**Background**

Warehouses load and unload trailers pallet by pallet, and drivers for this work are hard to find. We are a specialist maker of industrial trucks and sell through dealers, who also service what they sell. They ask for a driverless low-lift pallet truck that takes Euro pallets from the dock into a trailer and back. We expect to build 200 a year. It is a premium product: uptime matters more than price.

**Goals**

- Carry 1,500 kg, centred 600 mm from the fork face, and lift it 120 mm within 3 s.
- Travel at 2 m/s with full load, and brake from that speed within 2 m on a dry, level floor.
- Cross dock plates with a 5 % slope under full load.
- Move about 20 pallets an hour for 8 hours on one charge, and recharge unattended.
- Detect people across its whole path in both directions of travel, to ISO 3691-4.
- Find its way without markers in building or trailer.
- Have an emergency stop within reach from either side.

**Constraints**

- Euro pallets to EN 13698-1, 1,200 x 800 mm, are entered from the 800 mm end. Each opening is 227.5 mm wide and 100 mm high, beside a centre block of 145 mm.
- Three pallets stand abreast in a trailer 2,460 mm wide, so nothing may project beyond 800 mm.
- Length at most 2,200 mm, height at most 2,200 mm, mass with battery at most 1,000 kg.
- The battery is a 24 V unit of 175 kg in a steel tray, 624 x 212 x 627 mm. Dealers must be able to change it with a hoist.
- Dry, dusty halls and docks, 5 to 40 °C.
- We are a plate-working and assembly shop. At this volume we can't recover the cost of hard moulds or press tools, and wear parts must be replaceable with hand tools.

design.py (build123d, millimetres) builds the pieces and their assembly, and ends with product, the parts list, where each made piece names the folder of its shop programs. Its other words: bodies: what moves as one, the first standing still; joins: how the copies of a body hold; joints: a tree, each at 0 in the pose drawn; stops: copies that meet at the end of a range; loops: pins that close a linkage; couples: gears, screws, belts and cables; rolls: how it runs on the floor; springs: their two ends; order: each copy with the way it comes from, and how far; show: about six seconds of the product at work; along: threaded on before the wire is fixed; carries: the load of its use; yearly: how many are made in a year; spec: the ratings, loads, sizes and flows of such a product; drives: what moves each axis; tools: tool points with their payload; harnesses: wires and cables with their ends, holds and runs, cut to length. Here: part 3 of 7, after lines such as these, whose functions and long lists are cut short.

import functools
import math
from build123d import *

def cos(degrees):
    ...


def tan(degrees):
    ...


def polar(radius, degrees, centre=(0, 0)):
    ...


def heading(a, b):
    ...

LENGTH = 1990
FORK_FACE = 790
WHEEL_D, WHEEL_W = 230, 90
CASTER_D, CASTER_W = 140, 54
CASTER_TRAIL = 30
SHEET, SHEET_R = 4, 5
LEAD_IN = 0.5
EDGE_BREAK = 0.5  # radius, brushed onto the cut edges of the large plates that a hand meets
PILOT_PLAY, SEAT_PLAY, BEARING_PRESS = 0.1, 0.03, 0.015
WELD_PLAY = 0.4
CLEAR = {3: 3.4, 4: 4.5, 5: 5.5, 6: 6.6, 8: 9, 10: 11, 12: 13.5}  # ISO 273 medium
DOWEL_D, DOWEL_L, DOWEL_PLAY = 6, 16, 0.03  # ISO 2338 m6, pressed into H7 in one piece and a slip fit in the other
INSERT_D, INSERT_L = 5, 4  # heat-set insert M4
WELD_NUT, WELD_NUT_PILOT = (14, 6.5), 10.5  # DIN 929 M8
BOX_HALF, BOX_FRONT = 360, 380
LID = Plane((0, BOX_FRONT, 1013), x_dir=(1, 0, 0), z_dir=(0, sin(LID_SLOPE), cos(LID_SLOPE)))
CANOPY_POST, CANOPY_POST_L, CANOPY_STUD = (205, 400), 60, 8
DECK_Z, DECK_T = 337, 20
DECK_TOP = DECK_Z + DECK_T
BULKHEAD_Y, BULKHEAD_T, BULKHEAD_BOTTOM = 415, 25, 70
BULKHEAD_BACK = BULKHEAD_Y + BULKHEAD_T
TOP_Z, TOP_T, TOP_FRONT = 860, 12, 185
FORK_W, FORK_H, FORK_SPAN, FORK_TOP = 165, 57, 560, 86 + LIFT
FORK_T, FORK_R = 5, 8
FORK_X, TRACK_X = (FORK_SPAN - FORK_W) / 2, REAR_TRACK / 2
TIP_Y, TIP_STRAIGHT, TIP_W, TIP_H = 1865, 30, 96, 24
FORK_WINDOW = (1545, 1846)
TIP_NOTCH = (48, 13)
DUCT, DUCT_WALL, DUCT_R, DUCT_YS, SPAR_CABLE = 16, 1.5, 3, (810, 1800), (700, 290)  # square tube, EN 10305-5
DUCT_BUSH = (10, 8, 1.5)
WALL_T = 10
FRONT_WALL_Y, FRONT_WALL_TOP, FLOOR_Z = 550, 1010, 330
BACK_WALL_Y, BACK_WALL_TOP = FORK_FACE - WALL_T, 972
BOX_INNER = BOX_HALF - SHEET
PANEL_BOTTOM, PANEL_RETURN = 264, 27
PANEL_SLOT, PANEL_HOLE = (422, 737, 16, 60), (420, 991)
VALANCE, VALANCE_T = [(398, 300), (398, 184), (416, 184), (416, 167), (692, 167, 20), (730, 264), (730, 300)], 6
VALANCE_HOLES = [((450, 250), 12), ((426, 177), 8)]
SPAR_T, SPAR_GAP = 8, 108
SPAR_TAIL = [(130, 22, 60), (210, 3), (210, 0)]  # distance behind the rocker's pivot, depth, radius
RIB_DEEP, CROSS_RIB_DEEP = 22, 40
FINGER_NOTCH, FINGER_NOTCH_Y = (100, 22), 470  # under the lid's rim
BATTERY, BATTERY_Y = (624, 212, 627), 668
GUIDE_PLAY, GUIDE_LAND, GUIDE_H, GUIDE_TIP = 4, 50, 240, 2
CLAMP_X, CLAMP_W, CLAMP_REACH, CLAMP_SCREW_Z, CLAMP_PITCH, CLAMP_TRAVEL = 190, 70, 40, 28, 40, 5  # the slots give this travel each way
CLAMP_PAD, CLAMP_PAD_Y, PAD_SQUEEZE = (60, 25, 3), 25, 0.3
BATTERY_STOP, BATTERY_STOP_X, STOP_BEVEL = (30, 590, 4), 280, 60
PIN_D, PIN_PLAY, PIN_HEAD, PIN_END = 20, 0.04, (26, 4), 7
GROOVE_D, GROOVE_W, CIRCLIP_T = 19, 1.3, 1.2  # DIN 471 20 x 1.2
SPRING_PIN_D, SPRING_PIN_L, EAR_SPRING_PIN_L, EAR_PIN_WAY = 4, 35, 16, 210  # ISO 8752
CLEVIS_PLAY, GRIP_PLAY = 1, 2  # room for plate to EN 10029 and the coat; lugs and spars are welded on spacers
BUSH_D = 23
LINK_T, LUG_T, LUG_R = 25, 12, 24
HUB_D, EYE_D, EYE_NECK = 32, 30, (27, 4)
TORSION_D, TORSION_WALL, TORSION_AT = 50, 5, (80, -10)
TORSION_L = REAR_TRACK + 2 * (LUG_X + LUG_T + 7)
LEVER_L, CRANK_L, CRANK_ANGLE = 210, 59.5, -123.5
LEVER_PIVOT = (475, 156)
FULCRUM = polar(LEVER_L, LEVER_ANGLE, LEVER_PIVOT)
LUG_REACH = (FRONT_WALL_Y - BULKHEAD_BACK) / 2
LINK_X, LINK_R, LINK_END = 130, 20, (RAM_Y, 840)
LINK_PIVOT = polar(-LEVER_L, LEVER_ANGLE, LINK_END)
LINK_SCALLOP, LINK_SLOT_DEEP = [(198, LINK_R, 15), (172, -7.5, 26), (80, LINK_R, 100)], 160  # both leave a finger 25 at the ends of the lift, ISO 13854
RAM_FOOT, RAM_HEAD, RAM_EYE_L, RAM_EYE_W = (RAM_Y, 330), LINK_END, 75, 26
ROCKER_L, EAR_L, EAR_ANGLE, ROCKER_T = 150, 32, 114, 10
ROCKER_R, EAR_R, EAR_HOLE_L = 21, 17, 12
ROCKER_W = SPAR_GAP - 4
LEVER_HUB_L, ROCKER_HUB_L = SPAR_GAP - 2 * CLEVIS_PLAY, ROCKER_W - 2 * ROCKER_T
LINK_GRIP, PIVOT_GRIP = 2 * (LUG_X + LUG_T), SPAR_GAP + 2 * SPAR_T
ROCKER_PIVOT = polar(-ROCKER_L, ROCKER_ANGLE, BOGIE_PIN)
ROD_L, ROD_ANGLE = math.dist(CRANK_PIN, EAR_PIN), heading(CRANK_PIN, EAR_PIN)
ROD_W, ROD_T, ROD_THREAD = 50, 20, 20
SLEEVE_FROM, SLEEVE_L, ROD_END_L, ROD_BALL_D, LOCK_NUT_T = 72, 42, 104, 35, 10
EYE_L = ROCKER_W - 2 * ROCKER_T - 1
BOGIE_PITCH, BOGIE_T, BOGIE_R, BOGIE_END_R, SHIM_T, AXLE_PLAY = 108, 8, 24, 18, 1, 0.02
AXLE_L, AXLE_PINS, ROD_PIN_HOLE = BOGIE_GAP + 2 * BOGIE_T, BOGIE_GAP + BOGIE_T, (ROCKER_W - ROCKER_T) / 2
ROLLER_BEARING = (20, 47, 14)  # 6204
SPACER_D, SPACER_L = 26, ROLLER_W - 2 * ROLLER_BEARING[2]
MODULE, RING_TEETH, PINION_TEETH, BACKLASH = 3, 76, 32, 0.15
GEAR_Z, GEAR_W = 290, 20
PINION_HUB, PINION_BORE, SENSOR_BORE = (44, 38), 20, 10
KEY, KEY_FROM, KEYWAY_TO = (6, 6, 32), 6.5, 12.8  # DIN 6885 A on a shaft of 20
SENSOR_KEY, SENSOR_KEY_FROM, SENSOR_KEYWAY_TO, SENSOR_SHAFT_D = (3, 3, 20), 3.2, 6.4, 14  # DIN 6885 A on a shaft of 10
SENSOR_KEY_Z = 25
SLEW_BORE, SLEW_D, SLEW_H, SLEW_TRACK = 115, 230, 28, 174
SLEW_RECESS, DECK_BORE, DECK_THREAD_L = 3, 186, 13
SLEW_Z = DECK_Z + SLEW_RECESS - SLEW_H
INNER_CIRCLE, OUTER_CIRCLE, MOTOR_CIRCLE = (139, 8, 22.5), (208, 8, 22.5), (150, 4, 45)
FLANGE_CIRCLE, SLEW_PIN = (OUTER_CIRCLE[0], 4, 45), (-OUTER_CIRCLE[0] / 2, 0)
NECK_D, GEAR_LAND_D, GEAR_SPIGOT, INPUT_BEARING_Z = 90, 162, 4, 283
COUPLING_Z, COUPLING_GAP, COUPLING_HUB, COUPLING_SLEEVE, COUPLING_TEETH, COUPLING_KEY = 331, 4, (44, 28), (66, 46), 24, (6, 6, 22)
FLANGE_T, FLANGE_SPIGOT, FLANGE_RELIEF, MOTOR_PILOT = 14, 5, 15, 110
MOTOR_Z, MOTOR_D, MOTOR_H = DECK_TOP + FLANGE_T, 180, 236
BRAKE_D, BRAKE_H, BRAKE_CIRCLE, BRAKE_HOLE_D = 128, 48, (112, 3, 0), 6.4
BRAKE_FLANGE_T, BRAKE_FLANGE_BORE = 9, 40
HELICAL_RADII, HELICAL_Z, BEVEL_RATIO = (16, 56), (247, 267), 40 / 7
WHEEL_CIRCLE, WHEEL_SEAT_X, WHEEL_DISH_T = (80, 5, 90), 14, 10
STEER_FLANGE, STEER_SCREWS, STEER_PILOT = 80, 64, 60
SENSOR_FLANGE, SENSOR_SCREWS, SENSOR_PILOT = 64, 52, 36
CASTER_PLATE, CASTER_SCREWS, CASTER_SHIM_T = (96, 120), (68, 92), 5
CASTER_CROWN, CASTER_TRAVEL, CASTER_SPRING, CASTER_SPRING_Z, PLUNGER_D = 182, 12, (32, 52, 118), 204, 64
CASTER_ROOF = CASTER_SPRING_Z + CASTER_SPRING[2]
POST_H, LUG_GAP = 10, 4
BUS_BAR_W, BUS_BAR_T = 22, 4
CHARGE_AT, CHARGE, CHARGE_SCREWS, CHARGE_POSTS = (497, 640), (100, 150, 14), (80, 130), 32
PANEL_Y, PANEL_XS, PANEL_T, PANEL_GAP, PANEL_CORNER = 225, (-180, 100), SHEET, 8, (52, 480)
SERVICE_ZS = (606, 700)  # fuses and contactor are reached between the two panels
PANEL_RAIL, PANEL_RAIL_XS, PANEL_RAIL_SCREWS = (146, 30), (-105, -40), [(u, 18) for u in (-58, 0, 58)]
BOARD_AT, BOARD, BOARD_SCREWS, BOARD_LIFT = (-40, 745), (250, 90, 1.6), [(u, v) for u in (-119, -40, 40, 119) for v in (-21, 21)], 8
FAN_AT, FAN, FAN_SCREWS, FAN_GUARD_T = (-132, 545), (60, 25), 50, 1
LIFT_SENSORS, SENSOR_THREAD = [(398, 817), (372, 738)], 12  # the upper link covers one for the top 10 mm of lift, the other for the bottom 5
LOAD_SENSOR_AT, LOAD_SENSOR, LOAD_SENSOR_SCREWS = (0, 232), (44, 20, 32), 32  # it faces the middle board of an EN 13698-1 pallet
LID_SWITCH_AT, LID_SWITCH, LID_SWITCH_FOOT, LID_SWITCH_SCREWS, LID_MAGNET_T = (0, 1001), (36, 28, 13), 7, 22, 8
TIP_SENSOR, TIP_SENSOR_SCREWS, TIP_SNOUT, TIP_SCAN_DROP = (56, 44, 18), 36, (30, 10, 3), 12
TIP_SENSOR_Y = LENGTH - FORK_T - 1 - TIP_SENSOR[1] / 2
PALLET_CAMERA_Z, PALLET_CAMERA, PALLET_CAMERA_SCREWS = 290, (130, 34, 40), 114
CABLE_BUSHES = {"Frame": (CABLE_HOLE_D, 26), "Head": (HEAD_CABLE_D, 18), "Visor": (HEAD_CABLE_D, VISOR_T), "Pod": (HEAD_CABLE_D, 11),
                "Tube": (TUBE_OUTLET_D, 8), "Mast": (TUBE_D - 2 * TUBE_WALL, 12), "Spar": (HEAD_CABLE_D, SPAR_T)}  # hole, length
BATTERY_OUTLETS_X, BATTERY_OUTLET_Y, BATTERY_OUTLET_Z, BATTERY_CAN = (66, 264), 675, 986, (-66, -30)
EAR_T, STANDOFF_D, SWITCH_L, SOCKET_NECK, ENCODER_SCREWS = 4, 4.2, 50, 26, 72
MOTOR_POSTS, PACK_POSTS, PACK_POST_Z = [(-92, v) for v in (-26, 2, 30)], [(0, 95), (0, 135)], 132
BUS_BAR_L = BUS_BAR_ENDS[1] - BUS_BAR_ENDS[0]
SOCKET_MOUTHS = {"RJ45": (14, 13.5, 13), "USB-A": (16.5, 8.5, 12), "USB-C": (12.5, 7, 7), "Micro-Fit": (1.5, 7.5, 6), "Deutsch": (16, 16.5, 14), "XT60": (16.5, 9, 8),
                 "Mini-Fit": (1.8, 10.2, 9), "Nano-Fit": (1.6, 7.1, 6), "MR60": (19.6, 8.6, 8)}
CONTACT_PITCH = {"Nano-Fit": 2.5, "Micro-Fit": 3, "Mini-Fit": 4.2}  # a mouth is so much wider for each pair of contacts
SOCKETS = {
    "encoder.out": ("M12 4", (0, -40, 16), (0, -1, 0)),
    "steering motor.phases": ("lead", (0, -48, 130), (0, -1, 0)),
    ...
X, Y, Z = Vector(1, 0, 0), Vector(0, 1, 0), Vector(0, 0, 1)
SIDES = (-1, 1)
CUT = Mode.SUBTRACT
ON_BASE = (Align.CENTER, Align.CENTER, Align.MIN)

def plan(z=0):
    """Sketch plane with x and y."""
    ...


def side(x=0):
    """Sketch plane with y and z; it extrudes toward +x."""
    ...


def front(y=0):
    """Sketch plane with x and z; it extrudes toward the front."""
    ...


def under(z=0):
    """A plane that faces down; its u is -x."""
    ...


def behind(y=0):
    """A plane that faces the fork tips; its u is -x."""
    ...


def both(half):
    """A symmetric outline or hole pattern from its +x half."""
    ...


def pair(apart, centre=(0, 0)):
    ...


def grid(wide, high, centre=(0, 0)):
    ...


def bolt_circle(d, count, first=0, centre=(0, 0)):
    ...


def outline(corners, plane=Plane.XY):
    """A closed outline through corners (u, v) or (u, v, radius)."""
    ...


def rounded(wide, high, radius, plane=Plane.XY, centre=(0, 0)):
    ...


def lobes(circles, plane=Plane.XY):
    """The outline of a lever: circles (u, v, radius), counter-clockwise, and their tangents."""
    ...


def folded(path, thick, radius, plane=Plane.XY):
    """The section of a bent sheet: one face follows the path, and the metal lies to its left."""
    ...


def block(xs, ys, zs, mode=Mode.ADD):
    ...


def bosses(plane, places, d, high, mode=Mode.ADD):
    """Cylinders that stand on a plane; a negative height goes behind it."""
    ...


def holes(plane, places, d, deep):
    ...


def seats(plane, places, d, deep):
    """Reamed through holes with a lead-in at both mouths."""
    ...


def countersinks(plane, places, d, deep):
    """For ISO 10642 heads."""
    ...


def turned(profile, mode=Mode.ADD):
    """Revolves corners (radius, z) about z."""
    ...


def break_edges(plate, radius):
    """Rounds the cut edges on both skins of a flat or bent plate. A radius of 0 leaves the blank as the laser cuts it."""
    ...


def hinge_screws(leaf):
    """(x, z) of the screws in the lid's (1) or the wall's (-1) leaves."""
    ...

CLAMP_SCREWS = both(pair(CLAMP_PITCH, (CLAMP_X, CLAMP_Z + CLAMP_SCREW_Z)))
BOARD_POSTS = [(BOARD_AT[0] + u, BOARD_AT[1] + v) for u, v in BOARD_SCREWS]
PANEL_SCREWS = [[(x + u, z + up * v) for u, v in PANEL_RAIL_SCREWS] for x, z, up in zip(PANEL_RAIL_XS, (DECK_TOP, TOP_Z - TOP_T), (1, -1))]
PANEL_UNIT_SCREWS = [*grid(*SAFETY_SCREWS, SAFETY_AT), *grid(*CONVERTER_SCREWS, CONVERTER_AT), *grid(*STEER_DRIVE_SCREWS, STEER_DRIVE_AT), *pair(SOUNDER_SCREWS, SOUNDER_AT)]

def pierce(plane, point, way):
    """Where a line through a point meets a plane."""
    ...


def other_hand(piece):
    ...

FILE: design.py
def lug(reach, above, below, bore, thick):
    """A lug about its pin; its foot lies at y = reach, from z = -below to above."""
    start, end = (reach, -below), (reach, above)
    touch = lambda p, s: polar(LUG_R, heading((0, 0), p) + s * math.degrees(math.acos(LUG_R / math.hypot(*p))))
    with BuildPart() as plate:
        with BuildSketch(side(-thick / 2)):
            with BuildLine():
                Polyline(touch(start, -1), start, end, touch(end, 1))
                ThreePointArc(touch(end, 1), (-LUG_R, 0), touch(start, -1))
            make_face()
        extrude(amount=thick)
        seats(side(-thick / 2), [(0, 0)], bore, thick)
    return plate.part


def make_short_lug():
    return lug(LUG_REACH, 65, LUG_R, PIN_D, LUG_T)


def make_ram_lug():
    """It runs on past the cylinder as a rib, and takes the ram's moment to the battery floor and the cross rib."""
    foot, edge = FLOOR_Z - RAM_HEAD[1], LUG_REACH - RIB_DEEP
    with BuildPart() as plate:
        extrude(outline([(LUG_REACH, foot), (LUG_REACH, LUG_R), (-LUG_R, LUG_R, 20), (-LUG_R, -LUG_R, 40), (edge, -105, 60), (edge, foot, 8)], side()), LUG_T / 2, both=True)
        seats(side(-LUG_T / 2), [(0, 0)], PIN_D, LUG_T)
    return plate.part


def make_link_lug():
    with BuildPart() as plate:
        add(lug(BULKHEAD_Y - LINK_PIVOT[0], 66, 72, PIN_D, LUG_T))
        holes(side(-LUG_T / 2), [(y - LINK_PIVOT[0], z - LINK_PIVOT[1]) for y, z in LIFT_SENSORS], SENSOR_THREAD, LUG_T)
    return plate.part


def make_lever_lug():
    return lug(LEVER_PIVOT[0] - BULKHEAD_BACK, 45, 45, BUSH_D, LINK_T)


def make_lower_stop():
    """The battery box comes to rest on it."""
    reach = FRONT_WALL_Y + WALL_T + 8 - BULKHEAD_BACK
    with BuildPart() as stop:
        extrude(outline([(0, 0), (0, -110), (reach, -30), (reach, 0)], side()), LINK_T / 2, both=True)
    return stop.part


def make_caster_shim():
    with BuildPart() as shim:
        extrude(rounded(*CASTER_PLATE, 10), CASTER_SHIM_T)
        holes(plan(), grid(*CASTER_SCREWS), CLEAR[10], CASTER_SHIM_T)
    return shim.part


def make_panel_rail():
    with BuildPart() as rail:
        block((-PANEL_RAIL[0] / 2, PANEL_RAIL[0] / 2), (0, PANEL_RAIL[1]), (-TOP_T, 0))
        holes(plan(), PANEL_RAIL_SCREWS, 6, -TOP_T)
    return rail.part


def make_electronics_panel():
    """It comes off to the front, past the angle sensor, and no cable runs through it."""
    (left, right), low, high = PANEL_XS, DECK_TOP + PANEL_GAP, SERVICE_ZS[0]
    with BuildPart() as panel:
        extrude(outline([(*corner, 4) for corner in ((left, low), (PANEL_CORNER[0], low), PANEL_CORNER, (right, PANEL_CORNER[1]), (right, high), (left, high))]), -PANEL_T)
        holes(plan(), PANEL_SCREWS[0], CLEAR[6], -PANEL_T)
        holes(plan(), PANEL_UNIT_SCREWS + grid(FAN_SCREWS, FAN_SCREWS, FAN_AT), 4, -PANEL_T)
        holes(plan(), [FAN_AT], FAN[0] - 4, -PANEL_T)
    return panel.part


def make_board_panel():
    (left, right), low, high = PANEL_XS, SERVICE_ZS[1], TOP_Z - TOP_T - PANEL_GAP
    with BuildPart() as panel:
        extrude(outline([(left, low, 4), (right, low, 4), (right, high, 4), (left, high, 4)]), -PANEL_T)
        holes(plan(), PANEL_SCREWS[1], CLEAR[6], -PANEL_T)
        holes(plan(), BOARD_POSTS, STANDOFF_D, -PANEL_T)
    return panel.part


def make_bus_bar():
    with BuildPart() as bar:
        extrude(rounded(BUS_BAR_L + BUS_BAR_W, BUS_BAR_W, 3), BUS_BAR_T)
        holes(plan(), pair(BUS_BAR_L), CLEAR[8], BUS_BAR_T)
    return bar.part


def make_interface_board():
    with BuildPart() as board:
        Box(*BOARD, align=ON_BASE)
        holes(plan(), BOARD_SCREWS, 3.2, BOARD[2])
    return board.part


# ---------------------------------------------------------------- steering
def toothed(teeth):
    """Involute teeth at 20 degrees, the first on +x."""
    pitch = MODULE * teeth / 2
    base, root, tip = pitch * cos(20), pitch - 1.25 * MODULE, pitch + MODULE
    involute = lambda r: math.degrees(math.sqrt(max((r / base) ** 2 - 1, 0)) - math.acos(min(base / r, 1)))
    half = lambda r: 90 / teeth - math.degrees(BACKLASH / 2 / pitch) + involute(pitch) - involute(r)
    edges = []
    for k in range(teeth):
        spot = lambda r, s: polar(r, 360 * k / teeth + s * half(r))
        edges += [Edge.make_three_point_arc(spot(root, -1), spot(pitch - 1, -1), spot(tip, -1)), Edge.make_three_point_arc(spot(tip, -1), spot(tip, 0), spot(tip, 1)),
                  Edge.make_three_point_arc(spot(tip, 1), spot(pitch - 1, 1), spot(root, 1)), Edge.make_line(spot(root, 1), polar(root, 360 * (k + 1) / teeth - half(root)))]
    return Face(Wire(edges))


def make_ring_gear():
    land, spigot, bore = SLEW_Z - GEAR_Z, (SLEW_BORE - SEAT_PLAY) / 2, NECK_D / 2
    with BuildPart() as gear:
        extrude(toothed(RING_TEETH), GEAR_W)
        bosses(plan(), [(0, 0)], GEAR_LAND_D, land)
        bosses(plan(land), [(0, 0)], 2 * spigot, GEAR_SPIGOT)
        chamfer(gear.edges().sort_by(Axis.Z)[-1], 1)
        seats(plan(), [(0, 0)], 2 * bore, land + GEAR_SPIGOT)
        holes(plan(), bolt_circle(*INNER_CIRCLE), CLEAR[8], land)
    return gear.part


def pinion(bore):
    with BuildPart() as gear:
        extrude(toothed(PINION_TEETH), GEAR_W)
        bosses(plan(), [(0, 0)], *PINION_HUB)
        chamfer(gear.edges().sort_by(Axis.Z)[-1], 1)
        seats(plan(), [(0, 0)], bore, PINION_HUB[1])
    return gear.part


def make_steering_pinion():
    with BuildPart() as gear:
        add(pinion(PINION_BORE))
        block((0, KEYWAY_TO), (-KEY[0] / 2, KEY[0] / 2), (0, PINION_HUB[1]), CUT)
    return gear.part


def make_sensor_gear():
    with BuildPart() as gear:
        add(pinion(SENSOR_BORE))
        block((0, SENSOR_KEYWAY_TO), (-SENSOR_KEY[0] / 2, SENSOR_KEY[0] / 2), (0, PINION_HUB[1]), CUT)
    return gear.part


def make_motor_flange():
    with BuildPart() as flange:
        bosses(plan(), [(0, 0)], SLEW_D, FLANGE_T)
        bosses(plan(), [(0, 0)], DECK_BORE - PILOT_PLAY, -FLANGE_SPIGOT)
        chamfer([flange.edges().sort_by(Axis.Z)[k] for k in (0, -1)], 1)
        seats(plan(-FLANGE_SPIGOT), [(0, 0)], MOTOR_PILOT, FLANGE_T + FLANGE_SPIGOT)
        holes(plan(), bolt_circle(*FLANGE_CIRCLE), CLEAR[8], FLANGE_T)
        holes(plan(), bolt_circle(*OUTER_CIRCLE), FLANGE_RELIEF, FLANGE_T)  # over the heads of the slewing bearing's screws
        countersinks(under(-FLANGE_SPIGOT), bolt_circle(*MOTOR_CIRCLE), 8, FLANGE_T + FLANGE_SPIGOT)
    return flange.part


# ---------------------------------------------------------------- load frame
def tip_edge():
    return [(FORK_W / 2, TIP_Y + TIP_STRAIGHT), (TIP_W / 2, LENGTH)]


@functools.cache
def make_right_fork(edge_break=EDGE_BREAK):
    half = FORK_W / 2
    with BuildPart() as fork:
        extrude(folded([(half, -FORK_H), (half, 0), (-half, 0), (-half, -FORK_H)], FORK_T, FORK_R, front(TIP_Y)), TIP_Y - BACK_WALL_Y)
        neck, (root, nose) = half - FORK_R - FORK_T - 3, tip_edge()
        extrude(outline(both([(neck, TIP_Y), (neck, TIP_Y + FORK_T), (half, TIP_Y + FORK_T), root, (*nose, FORK_R + FORK_T)])), -FORK_T)
        extrude(rounded(SPAR_GAP, FORK_WINDOW[1] - FORK_WINDOW[0], 8, centre=(TRACK_X - FORK_X, sum(FORK_WINDOW) / 2)), -FORK_T, mode=CUT)
        extrude(rounded(32, 64, 16, side(), (ROCKER_PIVOT[0], ROCKER_PIVOT[1] - FORK_TOP - 16)), half, both=True, mode=CUT)
        break_edges(fork.part, edge_break)
        countersinks(plan(), pair(TIP_SENSOR_SCREWS, (0, TIP_SENSOR_Y)), 4, FORK_T)
    return fork.part


def make_left_fork(edge_break=EDGE_BREAK):
    return other_hand(make_right_fork(edge_break))


def make_fork_nose(edge_break=EDGE_BREAK):
    """Its legs are butt-welded to the channel's flanges, and carry them on to the tip; the same seams fill the bend reliefs."""
    root, nose = tip_edge()
    with BuildPart() as strip:
        extrude(folded(both([(FORK_W / 2, TIP_Y), root, nose]), FORK_T, FORK_R), FORK_T - FORK_H)
        leg = Plane(root, x_dir=Vector(nose) - Vector(root), z_dir=(Vector(nose) - Vector(root)).cross(Z))
        wedge = extrude(outline([(10, FORK_T - FORK_H), (75, FORK_T - TIP_H), (200, FORK_T - TIP_H), (200, FORK_T - FORK_H)], leg), 55, both=True, mode=Mode.PRIVATE)
        add([wedge, wedge.mirror(Plane.YZ)], mode=CUT)
        extrude(rounded(TIP_NOTCH[0], 2 * TIP_NOTCH[1], 2, front(LENGTH), (0, FORK_T - TIP_H)), FORK_T, mode=CUT)
        break_edges(strip.part, edge_break)
    return strip.part


def make_fork_spar(edge_break=EDGE_BREAK):
    """Two in each fork carry the lever's fulcrum and the rocker's pivot. Their tails taper over the bogie's pin, and carry the fork's tip past the notches in its flanges."""
    top, bottom, (y, z) = FORK_TOP - FORK_T, FORK_TOP - FORK_H, ROCKER_PIVOT
    tail = [(y + far, top - deep, *radius) for far, deep, *radius in SPAR_TAIL]
    with BuildPart() as spar:
        extrude(outline([(FRONT_WALL_Y + 15, FLOOR_Z), (FRONT_WALL_Y + 15, FLOOR_Z - 30), (FULCRUM[0] - 10, bottom, 40), (y - 70, bottom, 60), (y - 20, z - 20, 30), (y + 36, z - 20, 25),
                         *tail, (BACK_WALL_Y, top), (BACK_WALL_Y, FLOOR_Z - 12), (BACK_WALL_Y - 12, FLOOR_Z)], side(-SPAR_T / 2)), SPAR_T)
        break_edges(spar.part, edge_break)
        seats(side(-SPAR_T / 2), [FULCRUM, ROCKER_PIVOT], PIN_D, SPAR_T)
        holes(side(-SPAR_T / 2), [SPAR_CABLE], CABLE_BUSHES["Spar"][0], SPAR_T)
    return spar.part


def make_fork_duct():
    """Stitch-welded to the outer spar, it takes the tip sensor's cable past rod, rocker and rollers."""
    with BuildPart() as duct:
        extrude(rounded(DUCT, DUCT, DUCT_R), DUCT_YS[1] - DUCT_YS[0])
        extrude(rounded(DUCT - 2 * DUCT_WALL, DUCT - 2 * DUCT_WALL, DUCT_R - DUCT_WALL), DUCT_YS[1] - DUCT_YS[0], mode=CUT)
    return duct.part


def make_back_wall(edge_break=EDGE_BREAK):
    with BuildPart() as wall:
        extrude(outline(both([(FORK_SPAN / 2 + 5, FORK_TOP), (BOX_INNER, PANEL_BOTTOM), (BOX_INNER, BACK_WALL_TOP)])), -WALL_T)
        extrude(rounded(PALLET_CAMERA_SCREWS - 20, 24, 12, centre=(0, PALLET_CAMERA_Z)), -WALL_T, mode=CUT)
        break_edges(wall.part, edge_break)
        countersinks(plan(), hinge_screws(-1) + pair(PALLET_CAMERA_SCREWS, (0, PALLET_CAMERA_Z)) + pair(LOAD_SENSOR_SCREWS, LOAD_SENSOR_AT), 4, WALL_T)
        holes(plan(), [LOAD_SENSOR_AT], 14, -WALL_T)
    return wall.part

def make_front_wall():
    with BuildPart() as wall:
        extrude(outline(both([(BOX_INNER, FLOOR_Z), (BOX_INNER, FRONT_WALL_TOP - 15), (BOX_INNER - 15, FRONT_WALL_TOP)])), -WALL_T)
        for x in BATTERY_OUTLETS_X:
            extrude(rounded(54, 150, 20, centre=(x, FRONT_WALL_TOP)), -WALL_T, mode=CUT)
        extrude(rounded(30, 100, 15, centre=(BATTERY_CAN[0], FRONT_WALL_TOP)), -WALL_T, mode=CUT)
        holes(plan(), CLAMP_SCREWS, 8, -WALL_T)
        holes(plan(), pair(LID_SWITCH_SCREWS, LID_SWITCH_AT), 4, -WALL_T)
    return wall.part


def make_cross_rib():
    """It lies on the six lugs, and spans the front wall from one side panel to the other."""
    with BuildPart() as rib:
        extrude(outline(both([(BOX_INNER, -CROSS_RIB_DEEP), (BOX_INNER, -8), (BOX_INNER - 8, 0)])), LUG_T)
    return rib.part


def make_battery_floor():
    with BuildPart() as floor:
        block((-BOX_INNER, BOX_INNER), (FRONT_WALL_Y + WALL_T, BACK_WALL_Y), (0, WALL_T))
    return floor.part


def make_battery_guide():
    """It stands against a side panel at x = 0; its ramp leads the hoisted tray to the middle from anywhere in the well."""
    reach = BOX_INNER - BATTERY[0] / 2 - GUIDE_PLAY
    with BuildPart() as guide:
        extrude(outline([(-8, 0), (0, 8), (0, GUIDE_H), (-GUIDE_TIP, GUIDE_H - GUIDE_TIP), (-reach, GUIDE_LAND, 100), (-reach, 0)], front()), WALL_T / 2, both=True)
    return guide.part


def make_battery_stop():
    """Flat bar, with its upper end sawn to a lead-in."""
    wide, long, thick = BATTERY_STOP
    with BuildPart() as stop:
        extrude(outline([(-long / 2, 0), (long / 2, 0), (long / 2 - thick * tan(STOP_BEVEL), thick), (-long / 2, thick)], side()), wide / 2, both=True)
    return stop.part


def make_battery_clamp():
    """It is pressed down on its pad, and its screws are tightened in the slots."""
    with BuildPart() as clamp:
        extrude(folded([(0, CLAMP_SCREW_Z + CLAMP_TRAVEL + 13), (0, 0), (CLAMP_REACH, 0)], SHEET, SHEET_R, side()), CLAMP_W / 2, both=True)
        for screw in pair(CLAMP_PITCH, (0, CLAMP_SCREW_Z)):
            extrude(rounded(CLEAR[8], CLEAR[8] + 2 * CLAMP_TRAVEL, CLEAR[8], front(), screw), -SHEET, mode=CUT)
    return clamp.part


def make_clamp_pad():
    with BuildPart() as pad:
        extrude(rounded(*CLAMP_PAD[:2], 2), -CLAMP_PAD[2])
    return pad.part


@functools.cache
def side_panel():
    rim = lambda y: pierce(LID, (0, y, 0), Z).Z
    corner = BOX_FRONT + SHEET + SHEET_R + 3
    with BuildPart() as panel:
        extrude(folded([(-PANEL_RETURN, BOX_FRONT), (0, BOX_FRONT), (0, FORK_FACE)], SHEET, SHEET_R, plan(PANEL_BOTTOM)), rim(corner) - PANEL_BOTTOM)
        extrude(outline([(corner, rim(corner)), (BACK_WALL_Y, rim(BACK_WALL_Y)), (BACK_WALL_Y, BACK_WALL_TOP), (FORK_FACE, BACK_WALL_TOP), (FORK_FACE, rim(corner))], side()), -SHEET, mode=CUT)
        extrude(rounded(*PANEL_SLOT[2:], PANEL_SLOT[2], side(), PANEL_SLOT[:2]), -SHEET, mode=CUT)
        holes(side(), [PANEL_HOLE], 9, -SHEET)
    return panel.part


def make_right_side_panel(edge_break=EDGE_BREAK):
    with BuildPart() as panel:
        add(side_panel())
        extrude(rounded(CHARGE_POSTS + 30, 30, 6, side(), CHARGE_AT), -SHEET, mode=CUT)  # charging contacts
        extrude(rounded(FINGER_NOTCH[0], 2 * FINGER_NOTCH[1], 12, side(), (FINGER_NOTCH_Y, pierce(LID, (0, FINGER_NOTCH_Y, 0), Z).Z)), -SHEET, mode=CUT)
        break_edges(panel.part, edge_break)
        holes(side(), grid(*CHARGE_SCREWS, CHARGE_AT), CLEAR[6], -SHEET)
    return panel.part


def make_left_side_panel(edge_break=EDGE_BREAK):
    with BuildPart() as panel:
        add(other_hand(side_panel()))
        break_edges(panel.part, edge_break)
    return panel.part


def make_valance(edge_break=EDGE_BREAK):
    with BuildPart() as plate:
        extrude(outline(VALANCE, side()), VALANCE_T / 2, both=True)
        for spot, d in VALANCE_HOLES:
            holes(side(-VALANCE_T), [spot], d, 2 * VALANCE_T)
        break_edges(plate.part, edge_break)
    return plate.part


# ---------------------------------------------------------------- lift linkage; each piece lies along +y from its first pin
def make_upper_link():
    """Its back is hollowed where it rises under the top plate."""
    near_low, near_high, far_low, far_high = [(*corner, LINK_R - 1) for corner in grid(LEVER_L + 2 * LINK_R, 2 * LINK_R, (LEVER_L / 2, 0))]
    with BuildPart() as link:
        extrude(outline([near_low, far_low, far_high, *LINK_SCALLOP, near_high], side()), LINK_T / 2, both=True)
        seats(side(-LINK_T / 2), [(0, 0), (LEVER_L, 0)], BUSH_D, LINK_T)
    return link.part


def make_lever_plate():
    crank = polar(CRANK_L, CRANK_ANGLE, (LEVER_L, 0))
    with BuildPart() as plate:
        extrude(lobes([(0, 0, LUG_R), (*crank, 21), (LEVER_L, 0, 30)], side()), LUG_T / 2, both=True)
        seats(side(-LUG_T / 2), [(0, 0), crank], PIN_D, LUG_T)
        holes(side(-LUG_T / 2), [(LEVER_L, 0)], HUB_D + WELD_PLAY, LUG_T)
        holes(side(-LUG_T / 2), [TORSION_AT], TORSION_D + WELD_PLAY, LUG_T)
    return plate.part


def make_torsion_tube():
    """It makes one piece of both levers, so that the two forks rise alike."""
    with BuildPart() as tube:
        Cylinder(TORSION_D / 2, TORSION_L)
        Cylinder(TORSION_D / 2 - TORSION_WALL, TORSION_L, mode=CUT)
    return tube.part


def ear_pin_axis():
    """In the rocker plate, at the middle of its ear: the spring pin comes out along z."""
    return Plane((0, *polar(EAR_L, EAR_ANGLE)), x_dir=X, z_dir=(0, *polar(1, EAR_PIN_WAY)))


def make_rocker_plate():
    """The ear is cross-drilled only on the side away from the rod's thrust."""
    ear = polar(EAR_L, EAR_ANGLE)
    with BuildPart() as plate:
        extrude(lobes([(0, 0, ROCKER_R), (ROCKER_L, 0, ROCKER_R), (*ear, EAR_R)], side()), ROCKER_T / 2, both=True)
        seats(side(-ROCKER_T / 2), [(0, 0), (ROCKER_L, 0)], BUSH_D, ROCKER_T)
        seats(side(-ROCKER_T / 2), [ear], PIN_D, ROCKER_T)
        holes(ear_pin_axis().offset(EAR_R + 2), [(0, 0)], SPRING_PIN_D, -EAR_HOLE_L)
    return plate.part


def make_bogie_plate():
    with BuildPart() as plate:
        extrude(lobes([(-BOGIE_PITCH / 2, 0, BOGIE_END_R), (0, 0, BOGIE_R), (BOGIE_PITCH / 2, 0, BOGIE_END_R), (0, 0, BOGIE_R)], side()), BOGIE_T / 2, both=True)
        seats(side(-BOGIE_T / 2), [(0, 0), *pair(BOGIE_PITCH)], PIN_D, BOGIE_T)
        holes(plan(BOGIE_R), [(0, s * BOGIE_PITCH / 2) for s in SIDES], SPRING_PIN_D, -2 * BOGIE_R)
    return plate.part


def make_push_rod(edge_break=EDGE_BREAK):
    start, end = SLEEVE_FROM + SLEEVE_L, ROD_L - EYE_D / 2
    with BuildPart() as rod:
        extrude(outline(both([(HUB_D / 2 + 4, start), (ROD_W / 2, start + 80), (ROD_W / 2, end)])), ROD_T / 2, both=True)
        break_edges(rod.part, edge_break)
    return rod.part


def sleeve(d, bore, long):
    with BuildPart() as tube:
        Cylinder(d / 2, long)
        chamfer(tube.edges().filter_by(GeomType.CIRCLE), LEAD_IN)
        seats(plan(-long / 2), [(0, 0)], bore, long)
    return tube.part


def make_lever_hub():
    return sleeve(HUB_D, BUSH_D, LEVER_HUB_L)


def make_rocker_hub():
    return sleeve(HUB_D, BUSH_D, ROCKER_HUB_L)


def make_roller_spacer():
    return sleeve(SPACER_D, ROLLER_BEARING[0], SPACER_L)


def make_rod_sleeve():
    return sleeve(HUB_D, ROD_THREAD, SLEEVE_L)


def make_rod_eye():
    """It takes a long bush at each end, and is necked there to pass the welds of the rocker's hub."""
    with BuildPart() as eye:
        Cylinder(EYE_D / 2, EYE_L - 2 * EYE_NECK[1])
        chamfer(eye.edges().filter_by(GeomType.CIRCLE), LEAD_IN)
        Cylinder(EYE_NECK[0] / 2, EYE_L)
        chamfer([eye.edges().sort_by(Axis.Z)[k] for k in (0, -1)], LEAD_IN)
        seats(plan(-EYE_L / 2), [(0, 0)], BUSH_D, EYE_L)
    return eye.part


def headed_pin(grip):
    """The head bears on z = 0, and the circlip's groove lies just beyond the grip."""
    with BuildPart() as pin:
        bosses(plan(), [(0, 0)], *PIN_HEAD)
        bosses(plan(), [(0, 0)], PIN_D - PIN_PLAY, -grip - PIN_END)
        chamfer([pin.edges().sort_by(Axis.Z)[k] for k in (0, -1)], 1)
        for top in (0, -grip - GRIP_PLAY):
            turned([(GROOVE_D / 2, top), (PIN_D, top), (PIN_D, top - GROOVE_W), (GROOVE_D / 2, top - GROOVE_W)], CUT)
    return pin.part


def make_link_pin():
    return headed_pin(LINK_GRIP)


def make_pivot_pin():
    return headed_pin(PIVOT_GRIP)


def make_bogie_pin():
    return headed_pin(ROCKER_W)


def make_rod_pin():
    """It slides out once its spring pin is driven on into it, clear of the ear."""
    with BuildPart() as pin:
        Cylinder((PIN_D - PIN_PLAY) / 2, ROCKER_W)
        chamfer(pin.edges().filter_by(GeomType.CIRCLE), 1)
        holes(front(PIN_D), [(0, ROD_PIN_HOLE)], SPRING_PIN_D, 2 * PIN_D)
    return pin.part


def make_roller_axle():
    """With the forks raised, it slides out to the side once its two spring pins are driven out."""
    with BuildPart() as axle:
        Cylinder((ROLLER_BEARING[0] - AXLE_PLAY) / 2, AXLE_L)
        chamfer(axle.edges().filter_by(GeomType.CIRCLE), LEAD_IN)
        holes(front(PIN_D), [(0, s * AXLE_PINS / 2) for s in SIDES], SPRING_PIN_D, 2 * PIN_D)
    return axle.part


# ---------------------------------------------------------------- standard parts
KEY_SIZE = {3: 2.5, 4: 3, 5: 4, 6: 5, 8: 6, 10: 8, 12: 10}
ACROSS_FLATS = {5: 8, 6: 10, 8: 13, 10: 16, 12: 18, 20: 30, 22: 25}


def hexagon(flats, z, high, mode=Mode.ADD):
    extrude(outline(bolt_circle(flats / cos(30), 6), plan(z)), high, mode=mode)


def shank(d, long):
    return [(d / 2, 0), (d / 2, 0.5 - long), (d / 2 - 0.5, -long), (0, -long)]


def make_cap_screw(d, long):
    head = {3: 5.5, 4: 7, 5: 8.5, 6: 10, 8: 13, 10: 16, 12: 18}[d] / 2
    with BuildPart() as screw:
        turned([(0, d), (head - 0.1 * d, d), (head, 0.9 * d), (head, 0), *shank(d, long)])
        hexagon(KEY_SIZE[d], d, -0.55 * d, CUT)
    return screw.part


def make_button_screw(d, long):
    head, high = {4: 7.6, 5: 9.5, 6: 10.5, 8: 14}[d] / 2, 0.55 * d
    with BuildPart() as screw:
        with BuildSketch(Plane.XZ):
            with BuildLine():
                Polyline((head, 0.15 * high), (head, 0), *shank(d, long), (0, high), (0.42 * d, high))
                RadiusArc((0.42 * d, high), (head, 0.15 * high), 1.2 * head)
            make_face()
        revolve(axis=Axis.Z)
        hexagon(0.62 * d, high, -0.6 * high, CUT)
    return screw.part


def make_countersunk_screw(d, long):
    with BuildPart() as screw:
        turned([(0, 0), (1.12 * d, 0), (d / 2, -0.62 * d), *shank(d, long)[1:]])
        hexagon(0.62 * d, 0, -0.4 * d, CUT)
    return screw.part


def make_hexagon_bolt(d, long):
    with BuildPart() as bolt:
        turned([(0, 0), *shank(d, long)])
        hexagon(ACROSS_FLATS[d], 0, 0.65 * d)
    return bolt.part


def make_nut(d, high):
    with BuildPart() as nut:
        hexagon(ACROSS_FLATS[d], 0, high)
        holes(plan(), [(0, 0)], d, high)
    return nut.part


def make_ring(bore, d, high):
    """A washer, shim, insert, seal or bearing ring on z = 0."""
    with BuildPart() as ring:
        bosses(plan(), [(0, 0)], d, high)
        holes(plan(), [(0, 0)], bore, high)
    return ring.part


def make_bush(long):
    with BuildPart() as bush:
        Cylinder(BUSH_D / 2, long)
        chamfer(bush.edges().filter_by(GeomType.CIRCLE), LEAD_IN)
        Cylinder(PIN_D / 2, long, mode=CUT)
    return bush.part


def make_circlip():
    with BuildPart() as clip:
        bosses(plan(), [(0, 0.5)], GROOVE_D + 4.2, CIRCLIP_T)
        bosses(plan(), pair(7.6, (0, -10.7)), 4.6, CIRCLIP_T)
        holes(plan(), [(0, 0)], GROOVE_D, CIRCLIP_T)
        holes(plan(), pair(7.6, (0, -10.9)), 2, CIRCLIP_T)
        block((-1.8, 1.8), (-GROOVE_D, 0), (0, CIRCLIP_T), CUT)
    return clip.part


def make_spring_pin(d=SPRING_PIN_D, long=SPRING_PIN_L):
    with BuildPart() as pin:
        Cylinder(d / 2, long)
        Cylinder(0.3 * d, long, mode=CUT)
        block((0, d), (-0.3, 0.3), (-long / 2, long / 2), CUT)
    return pin.part


def make_dowel():
    with BuildPart() as pin:
        bosses(plan(), [(0, 0)], DOWEL_D, DOWEL_L)
        chamfer(pin.edges().filter_by(GeomType.CIRCLE), 0.1 * DOWEL_D)
    return pin.part


def make_key(wide, high, long):
    with BuildPart() as key:
        extrude(rounded(wide, long, wide, side()), high)
    return key.part


def key_seat(key, floor, z):
    extrude(rounded(key[0], key[2], key[0], side(floor), (0, z)), key[1], mode=CUT)


def make_canopy_post():
    with BuildPart() as post:
        hexagon(8, 0, CANOPY_POST_L)
        turned([(0, 0), *shank(5, CANOPY_STUD)])
        holes(plan(CANOPY_POST_L), [(0, 0)], 5, -14)
    return post.part


def make_insert():
    with BuildPart() as insert:
        bosses(plan(), [(0, 0)], INSERT_D, -INSERT_L)
        holes(plan(), [(0, 0)], 4, -INSERT_L)
    return insert.part


def make_rod_end_body():
    with BuildPart() as body:
        bosses(side(-9), [(0, 0)], 50, 18)
        bosses(behind(20), [(0, 0)], ROD_THREAD, ROD_END_L - 20)
        Sphere(ROD_BALL_D / 2 + 0.03, mode=CUT)
    return body.part


def make_rod_end_ball():
    with BuildPart() as ball:
        Sphere(ROD_BALL_D / 2)
        Box(ROD_BALL_D, ROD_BALL_D, LINK_T, mode=Mode.INTERSECT)
        Cylinder(PIN_D / 2, LINK_T, mode=CUT)
    return ball.part


def make_edge_trim():
    """It is pushed down over a sheet's edge at z = 0."""
    half = PANEL_T / 2
    with BuildPart() as strip:
        extrude(outline(both([(half + 1.5, 2, 3), (half + 1.5, -8), (half, -8), (half, 0)]), side()), (PANEL_XS[1] - PANEL_XS[0]) / 2 - 5, both=True)
    return strip.part


def make_cable_bush(d, long):
    """Its collar lies on z = 0."""
    r = d / 2
    with BuildPart() as bush:
        turned([(r - 1.5, -long, 1), (r, -long), (r, 0), (r + 1.5, 0), (r + 1.5, 1.5), (r - 1.5, 1.5, 1)])
    return bush.part


def make_duct_bush():
    """Its collar lies on z = 0."""
    bore, long, collar = DUCT_BUSH
    with BuildPart() as bush:
        extrude(rounded(DUCT - 2 * DUCT_WALL, DUCT - 2 * DUCT_WALL, DUCT_R - DUCT_WALL), -long)
        extrude(rounded(DUCT - 1, DUCT - 1, DUCT_R), collar)
        seats(plan(-long), [(0, 0)], bore, long + collar)
    return bush.part


def make_tube_plug():
    """Its collar lies on z = 0."""
    r = TORSION_D / 2 - TORSION_WALL
    with BuildPart() as cup:
        turned([(0, 0), (r - 3, 0), (r - 3, -12), (r, -12, 1), (r, 0), (TORSION_D / 2, 0), (TORSION_D / 2, 3, 2), (0, 3)])
    return cup.part


def make_weld_nut():
    with BuildPart() as nut:
        hexagon(WELD_NUT[0], 0, WELD_NUT[1])
        bosses(plan(), [(0, 0)], WELD_NUT_PILOT - PILOT_PLAY, -1)
        holes(plan(-1), [(0, 0)], 8, WELD_NUT[1] + 1)
    return nut.part


# ---------------------------------------------------------------- drive unit, about the steering axis at floor level
AXLE_Z = WHEEL_D / 2
COUNTER_X = -sum(HELICAL_RADII)
SHAFT_D, SHAFT_FLATS = 20, 16
STUB_END, STUB_ROOT = COUPLING_GAP / 2, COUPLING_GAP / 2 + COUPLING_HUB[1]  # both shaft ends, from the coupling's middle
STUB_MIDDLE = (STUB_END + STUB_ROOT) / 2


def flatted(z, high, play=0, mode=Mode.ADD):
    """The motor shaft's upper end, with two flats for the brake."""
    with BuildSketch() as section:
        Circle((SHAFT_D + play) / 2)
        Rectangle(SHAFT_FLATS + play, 2 * SHAFT_D, mode=Mode.INTERSECT)
    extrude(plan(z) * section.sketch, high, mode=mode)


def make_gearbox_case():
    axle = [(0, AXLE_Z)]
    with BuildPart() as case:
        turned([(0, 238), (85, 238, 8), (85, GEAR_Z), ((NECK_D - PILOT_PLAY) / 2, GEAR_Z), ((NECK_D - PILOT_PLAY) / 2, GEAR_Z + 6, 1), (0, GEAR_Z + 6)])
        bosses(plan(238), [(COUNTER_X, 0)], 126, 38)
        extrude(lobes([(0, AXLE_Z, 76), (0, 210, 46)], side(-50)), -60)
        fillet(case.faces().filter_by(Plane.YZ).sort_by(Axis.X)[0].edges().filter_by_position(Axis.Z, 0, 237), 5)
        bosses(side(2), axle, 84, -54)
        holes(side(2), axle, 62, -62)
        holes(side(-58), axle, 138, -45)
        holes(plan(175), [(COUNTER_X, 0)], 35, 70)
        holes(plan(HELICAL_Z[0] - 3), [(COUNTER_X, 0)], 116, 26)
        holes(plan(HELICAL_Z[0] - 3), [(0, 0)], 55, 60)
        holes(plan(GEAR_Z), bolt_circle(*INNER_CIRCLE), 8, -18)
        bosses(side(-110), [*bolt_circle(116, 6, 0, axle[0]), (0, 205)], 11, -4)
    return case.part


def make_gearbox_input():
    with BuildPart() as shaft:
        bosses(plan(HELICAL_Z[0]), [(0, 0)], 2 * HELICAL_RADII[0] - 0.2, HELICAL_Z[1] - HELICAL_Z[0] + 5)
        bosses(plan(HELICAL_Z[1]), [(0, 0)], 29.94, COUPLING_Z - STUB_ROOT - HELICAL_Z[1])
        for collar in (INPUT_BEARING_Z - 2.1, INPUT_BEARING_Z + 13.1):
            bosses(plan(collar), [(0, 0)], 35, 2)
        bosses(plan(COUPLING_Z - STUB_ROOT), [(0, 0)], SHAFT_D, COUPLING_HUB[1])
        chamfer(shaft.edges().sort_by(Axis.Z)[-1], 1)
        key_seat(COUPLING_KEY, KEY_FROM, COUPLING_Z - STUB_MIDDLE)
    return shaft.part


def coupling_teeth(z, high, play=0, mode=Mode.ADD):
    with Locations((0, 0, z)):
        with PolarLocations(COUPLING_HUB[0] / 2 + 1.5, COUPLING_TEETH):
            Box(5 + 2 * play, 3 + play, high, align=ON_BASE, mode=mode)


def make_coupling_hub():
    """The upper one, about the coupling's middle."""
    with BuildPart() as hub:
        bosses(plan(STUB_END), [(0, 0)], *COUPLING_HUB)
        chamfer(hub.edges().filter_by(GeomType.CIRCLE), 1)
        coupling_teeth(10, 10)
        seats(plan(STUB_END), [(0, 0)], SHAFT_D - BEARING_PRESS, COUPLING_HUB[1])
        block((0, KEYWAY_TO), (-KEY[0] / 2, KEY[0] / 2), (STUB_END, STUB_ROOT), CUT)
    return hub.part


def make_coupling_sleeve():
    """It floats on the teeth of both hubs, and so takes up the offset between motor and gearbox."""
    d, long = COUPLING_SLEEVE
    with BuildPart() as ring:
        Cylinder(d / 2, long)
        seats(plan(-long / 2), [(0, 0)], COUPLING_HUB[0] + 1, long)
        for z in (-long / 2, 10):
            coupling_teeth(z, long / 2 - 10, 0.2, CUT)
        for s in SIDES:
            turned([(0, s * (long / 2 - 3)), (COUPLING_HUB[0] / 2, s * (long / 2 - 3)), (d / 2 - 5, s * long / 2), (0, s * long / 2)], CUT)
    return ring.part


def make_gearbox_countershaft():
    cone = [(r / BEVEL_RATIO - 0.2, AXLE_Z + r) for r in (50, 66)]
    with BuildPart() as shaft:
        turned([(0, cone[0][1]), *cone, (8.47, cone[1][1]), (8.47, HELICAL_Z[0]), (HELICAL_RADII[1] - 0.1, HELICAL_Z[0]),
                (HELICAL_RADII[1] - 0.1, HELICAL_Z[1]), (0, HELICAL_Z[1])])
    return shaft.part


def make_gearbox_output():
    """Crown wheel, shaft and wheel flange along z."""
    cone = [(r, COUNTER_X - r / BEVEL_RATIO) for r in (66, 50)]
    with BuildPart() as shaft:
        turned([(0, -100), (66, -100), *cone, (48, -88), (21, -88), (21, -56), (17.47, -56), (17.47, 4), (52, 4), (52, WHEEL_SEAT_X),
                (24.95, WHEEL_SEAT_X), (24.95, WHEEL_SEAT_X + 10, 1), (0, WHEEL_SEAT_X + 10)])
        holes(plan(4), bolt_circle(*WHEEL_CIRCLE), 10, 10)
    return shaft.part


def make_drive_tyre():
    with BuildPart() as tyre:
        turned([(95, -WHEEL_W / 2), (WHEEL_D / 2, 2 - WHEEL_W / 2, 6), (WHEEL_D / 2, WHEEL_W / 2 - 2, 6), (95, WHEEL_W / 2)])
    return tyre.part


def make_drive_wheel_centre():
    half, face = WHEEL_W / 2, WHEEL_SEAT_X + WHEEL_DISH_T
    with BuildPart() as centre:
        turned([(25, WHEEL_SEAT_X), (85, WHEEL_SEAT_X, 6), (87, -half), (95, -half), (95, half), (86, half), (85, face, 6), (25, face)])
        holes(plan(), bolt_circle(*WHEEL_CIRCLE), CLEAR[10], half)
    return centre.part


def terminal_posts(plane, places):
    """M8 terminals, each with its bolt drawn clear by the lug's thickness."""
    bosses(plane, places, 18, POST_H)
    bosses(plane, places, 8, POST_H + LUG_GAP)
    for place in places:
        extrude(outline(bolt_circle(15, 6, 0, place), plane.offset(POST_H + LUG_GAP)), 5)


def make_traction_motor_stator():
    r = MOTOR_D / 2
    with BuildPart() as motor:
        turned([(12.53, -4), ((MOTOR_PILOT - PILOT_PLAY) / 2, -4, 1), ((MOTOR_PILOT - PILOT_PLAY) / 2, 0), (r, 0), (r, 32), (r - 4, 36), (r - 4, MOTOR_H - 36), (r, MOTOR_H - 32),
                (r, MOTOR_H, 6), (12.53, MOTOR_H), (12.53, MOTOR_H - 30), (50.5, MOTOR_H - 30), (50.5, 30), (12.53, 30)])
        with Locations((0, 0, MOTOR_H / 2)):
            with PolarLocations(r - 3, 16):
                Box(5.8, 5, MOTOR_H - 64)
        block((MOTOR_POSTS[0][0] - 15, -68), (-46, 46), (MOTOR_H - 18, MOTOR_H + 4))
        terminal_posts(plan(MOTOR_H + 4), MOTOR_POSTS)
        holes(plan(), bolt_circle(*MOTOR_CIRCLE), 8, 20)
        holes(plan(MOTOR_H), bolt_circle(*BRAKE_CIRCLE), 6, -16)
        sockets("motor")
    return motor.part


def make_traction_motor_rotor():
    shoulder = COUPLING_Z + STUB_ROOT - MOTOR_Z
    with BuildPart() as rotor:
        turned([(0, shoulder), (12.5, shoulder), (12.5, 30.1), (17, 30.1), (17, 50), (50, 50), (50, MOTOR_H - 50), (17, MOTOR_H - 50), (17, MOTOR_H - 30.1),
                (12.5, MOTOR_H - 30.1), (12.5, MOTOR_H), (0, MOTOR_H)])
        bosses(plan(shoulder), [(0, 0)], SHAFT_D, -COUPLING_HUB[1])
        chamfer(rotor.edges().sort_by(Axis.Z)[0], 1)
        key_seat(COUPLING_KEY, KEY_FROM, COUPLING_Z + STUB_MIDDLE - MOTOR_Z)
        flatted(MOTOR_H, BRAKE_FLANGE_T + BRAKE_H + 20)
    return rotor.part


def make_brake_body():
    r = BRAKE_D / 2
    with BuildPart() as brake:
        turned([(49, 0), (r, 0), (r, 9), (r - 2, 9), (r - 2, 16), (r, 16), (r, BRAKE_H, 2), (19, BRAKE_H), (19, 9.2), (49, 9.2)])
        holes(plan(), bolt_circle(*BRAKE_CIRCLE), BRAKE_HOLE_D, BRAKE_H)
        holes(plan(BRAKE_H), pair(ENCODER_SCREWS), 4, -10)
        sockets("brake")
    return brake.part


def make_brake_flange():
    """The ground steel face on which the springs press the disc."""
    with BuildPart() as flange:
        bosses(plan(), [(0, 0)], BRAKE_D, -BRAKE_FLANGE_T)
        holes(plan(), [(0, 0)], BRAKE_FLANGE_BORE, -BRAKE_FLANGE_T)
        holes(plan(), bolt_circle(*BRAKE_CIRCLE), BRAKE_HOLE_D, -BRAKE_FLANGE_T)
    return flange.part


def make_brake_disc():
    with BuildPart() as disc:
        turned([(0, 0.1), (47.5, 0.1), (47.5, 9.1), (17, 9.1), (17, 20), (0, 20)])
        flatted(0, 20, 0.06, CUT)
    return disc.part


def socket_row(out):
    return (0, 1, 0) if out[0] else (1, 0, 0)


def socket(name):
    """The collar of a unit's round connector or lead, or the mouth of a flat one."""
    kind, spot, out = SOCKETS[name]
    mouth = Plane(spot, x_dir=socket_row(out), z_dir=out)
    family = kind.split()[0]
    if family in SOCKET_MOUTHS:
        wide, high, deep = SOCKET_MOUTHS[family]
        wide += CONTACT_PITCH.get(family, 0) * int(kind.partition("2x")[2] or 0) + 4.5 * (kind == "Deutsch 6")
        extrude(rounded(wide + 3, high + 3, 1, mouth), -deep - 2)
        extrude(rounded(wide, high, 0.5, mouth), -deep, mode=CUT)
    else:
        bosses(mouth, [(0, 0)], 8 if kind.startswith("M8") else 12, -13)


def sockets(unit):
    for name in SOCKETS:
        if name.split(".")[0] == unit:
            socket(name)


def make_motor_encoder():
    with BuildPart() as encoder:
        turned([(10.1, 0), (29, 0), (29, 32, 3), (0, 32), (0, 22), (10.1, 22)])
        for s in SIDES:
            block((s * 26, s * (ENCODER_SCREWS / 2 + 6)), (-7, 7), (0, EAR_T))
        holes(plan(), pair(ENCODER_SCREWS), CLEAR[4], EAR_T)
        sockets("encoder")
    return encoder.part


def make_slewing_outer_ring():
    r, mid = SLEW_TRACK / 2, SLEW_H / 2
    with BuildPart() as ring:
        turned([(r + 0.5, 0), (SLEW_D / 2, 0, 1), (SLEW_D / 2, SLEW_H, 1), (r + 0.5, SLEW_H), (r + 0.5, mid + 7.6), (r + 8.1, mid), (r + 0.5, mid - 7.6)])
        holes(plan(), bolt_circle(*OUTER_CIRCLE), 8, SLEW_H)
        bosses(plan(SLEW_H), [SLEW_PIN], 6, 8)
        chamfer(ring.edges().sort_by(Axis.Z)[-1], 1)
    return ring.part


def make_slewing_inner_ring():
    r, mid = SLEW_TRACK / 2, SLEW_H / 2
    with BuildPart() as ring:
        turned([(SLEW_BORE / 2, 0, 1), (r - 0.5, 0), (r - 0.5, mid - 8.5), (r + 8, mid), (r - 0.5, mid + 8.5), (r - 0.5, SLEW_H), (SLEW_BORE / 2, SLEW_H, 1)])
        holes(plan(), bolt_circle(*INNER_CIRCLE), CLEAR[8], SLEW_H)
    return ring.part


def make_steering_motor():
    nose = (STEER_PILOT - PILOT_PLAY) / 2
    with BuildPart() as motor:
        turned([(12.53, -DECK_T), (nose, -DECK_T, 1), (nose, 0), (38, 0), (38, 84), (34, 86), (34, 96), (38, 98), (38, 185), (30, 187), (30, 208, 4), (0, 208), (0, 20), (12.53, 20)])
        extrude(rounded(STEER_FLANGE, STEER_FLANGE, 6), 10)
        holes(plan(), [(0, 0)], 25.06, 10)
        holes(plan(), grid(STEER_SCREWS, STEER_SCREWS), CLEAR[6], 10)
        sockets("steering motor")
    return motor.part


def make_steering_shaft():
    """Its end lies on z = 0."""
    with BuildPart() as shaft:
        turned([(0, 0), (PINION_BORE / 2, 0, 0.5), (PINION_BORE / 2, PINION_HUB[1]), (12.5, PINION_HUB[1]), (12.5, 86), (0, 86)])
        key_seat(KEY, KEY_FROM, PINION_HUB[1] / 2)
        holes(plan(), [(0, 0)], 8, 20)
    return shaft.part


def make_angle_sensor():
    nose = (SENSOR_PILOT - PILOT_PLAY) / 2
    with BuildPart() as sensor:
        turned([(0, -DECK_T), (nose, -DECK_T, 1), (nose, 0), (29, 0), (29, 52, 3), (0, 52)])
        extrude(rounded(SENSOR_FLANGE, SENSOR_FLANGE, 5), EAR_T)
        holes(plan(10), [(0, 0)], SENSOR_SHAFT_D + 0.06, -30)
        holes(plan(), grid(SENSOR_SCREWS, SENSOR_SCREWS), CLEAR[5], EAR_T)
        sockets("angle sensor")
    return sensor.part


def make_angle_sensor_shaft():
    with BuildPart() as shaft:
        turned([(0, 0), (SENSOR_BORE / 2, 0, 0.5), (SENSOR_BORE / 2, PINION_HUB[1]), (SENSOR_SHAFT_D / 2, PINION_HUB[1]), (SENSOR_SHAFT_D / 2, 76), (0, 76)])
        key_seat(SENSOR_KEY, SENSOR_KEY_FROM, SENSOR_KEY_Z)
        holes(plan(), [(0, 0)], 5, 14)
    return shaft.part


# ---------------------------------------------------------------- caster, rollers and hydraulics
def make_caster_housing():
    top, guide, lip = DECK_Z - CASTER_SHIM_T, (PLUNGER_D + PILOT_PLAY) / 2, CASTER_ROOF - CASTER_TRAVEL - 10
    with BuildPart() as housing:
        turned([(guide, CASTER_SPRING_Z), (42, CASTER_SPRING_Z, 3), (42, top), (0, top), (0, CASTER_ROOF), (guide + 3, CASTER_ROOF), (guide + 3, lip), (guide, lip)])
        extrude(rounded(*CASTER_PLATE, 10, plan(top)), -10)
        holes(plan(top), grid(*CASTER_SCREWS), CLEAR[10], -10)
    return housing.part


def make_caster_plunger():
    """It carries the swivel. The spring holds its collar down on the housing's lip, and yields before the drive wheel loses its load."""
    r, top, pocket = PLUNGER_D / 2, CASTER_ROOF - CASTER_TRAVEL, CASTER_SPRING[1] / 2 + 1
    with BuildPart() as plunger:
        turned([(20.05, CASTER_CROWN), (46, CASTER_CROWN, 3), (46, CASTER_CROWN + 8), (r, CASTER_CROWN + 8), (r, top - 10), (r + 3, top - 10), (r + 3, top), (pocket, top),
                (pocket, CASTER_SPRING_Z), (0, CASTER_SPRING_Z), (0, CASTER_CROWN + 16), (20.05, CASTER_CROWN + 16)])
    return plunger.part


def make_caster_fork():
    axle, gap = (CASTER_TRAIL, CASTER_D / 2), CASTER_W / 2 + 2
    with BuildPart() as fork:
        turned([(0, 152), (48, 152, 3), (48, CASTER_CROWN - 0.1, 3), (20, CASTER_CROWN - 0.1), (20, CASTER_CROWN + 15), (0, CASTER_CROWN + 15)])
        for s in SIDES:
            extrude(outline([(-28, 156), (axle[0] - 18, axle[1] - 20, 16), (axle[0] + 22, axle[1] - 20, 16), (28, 156)], side(s * gap)), s * 8)
        bosses(side(-gap - 12), [axle], 19.94, 2 * gap + 24)
    return fork.part
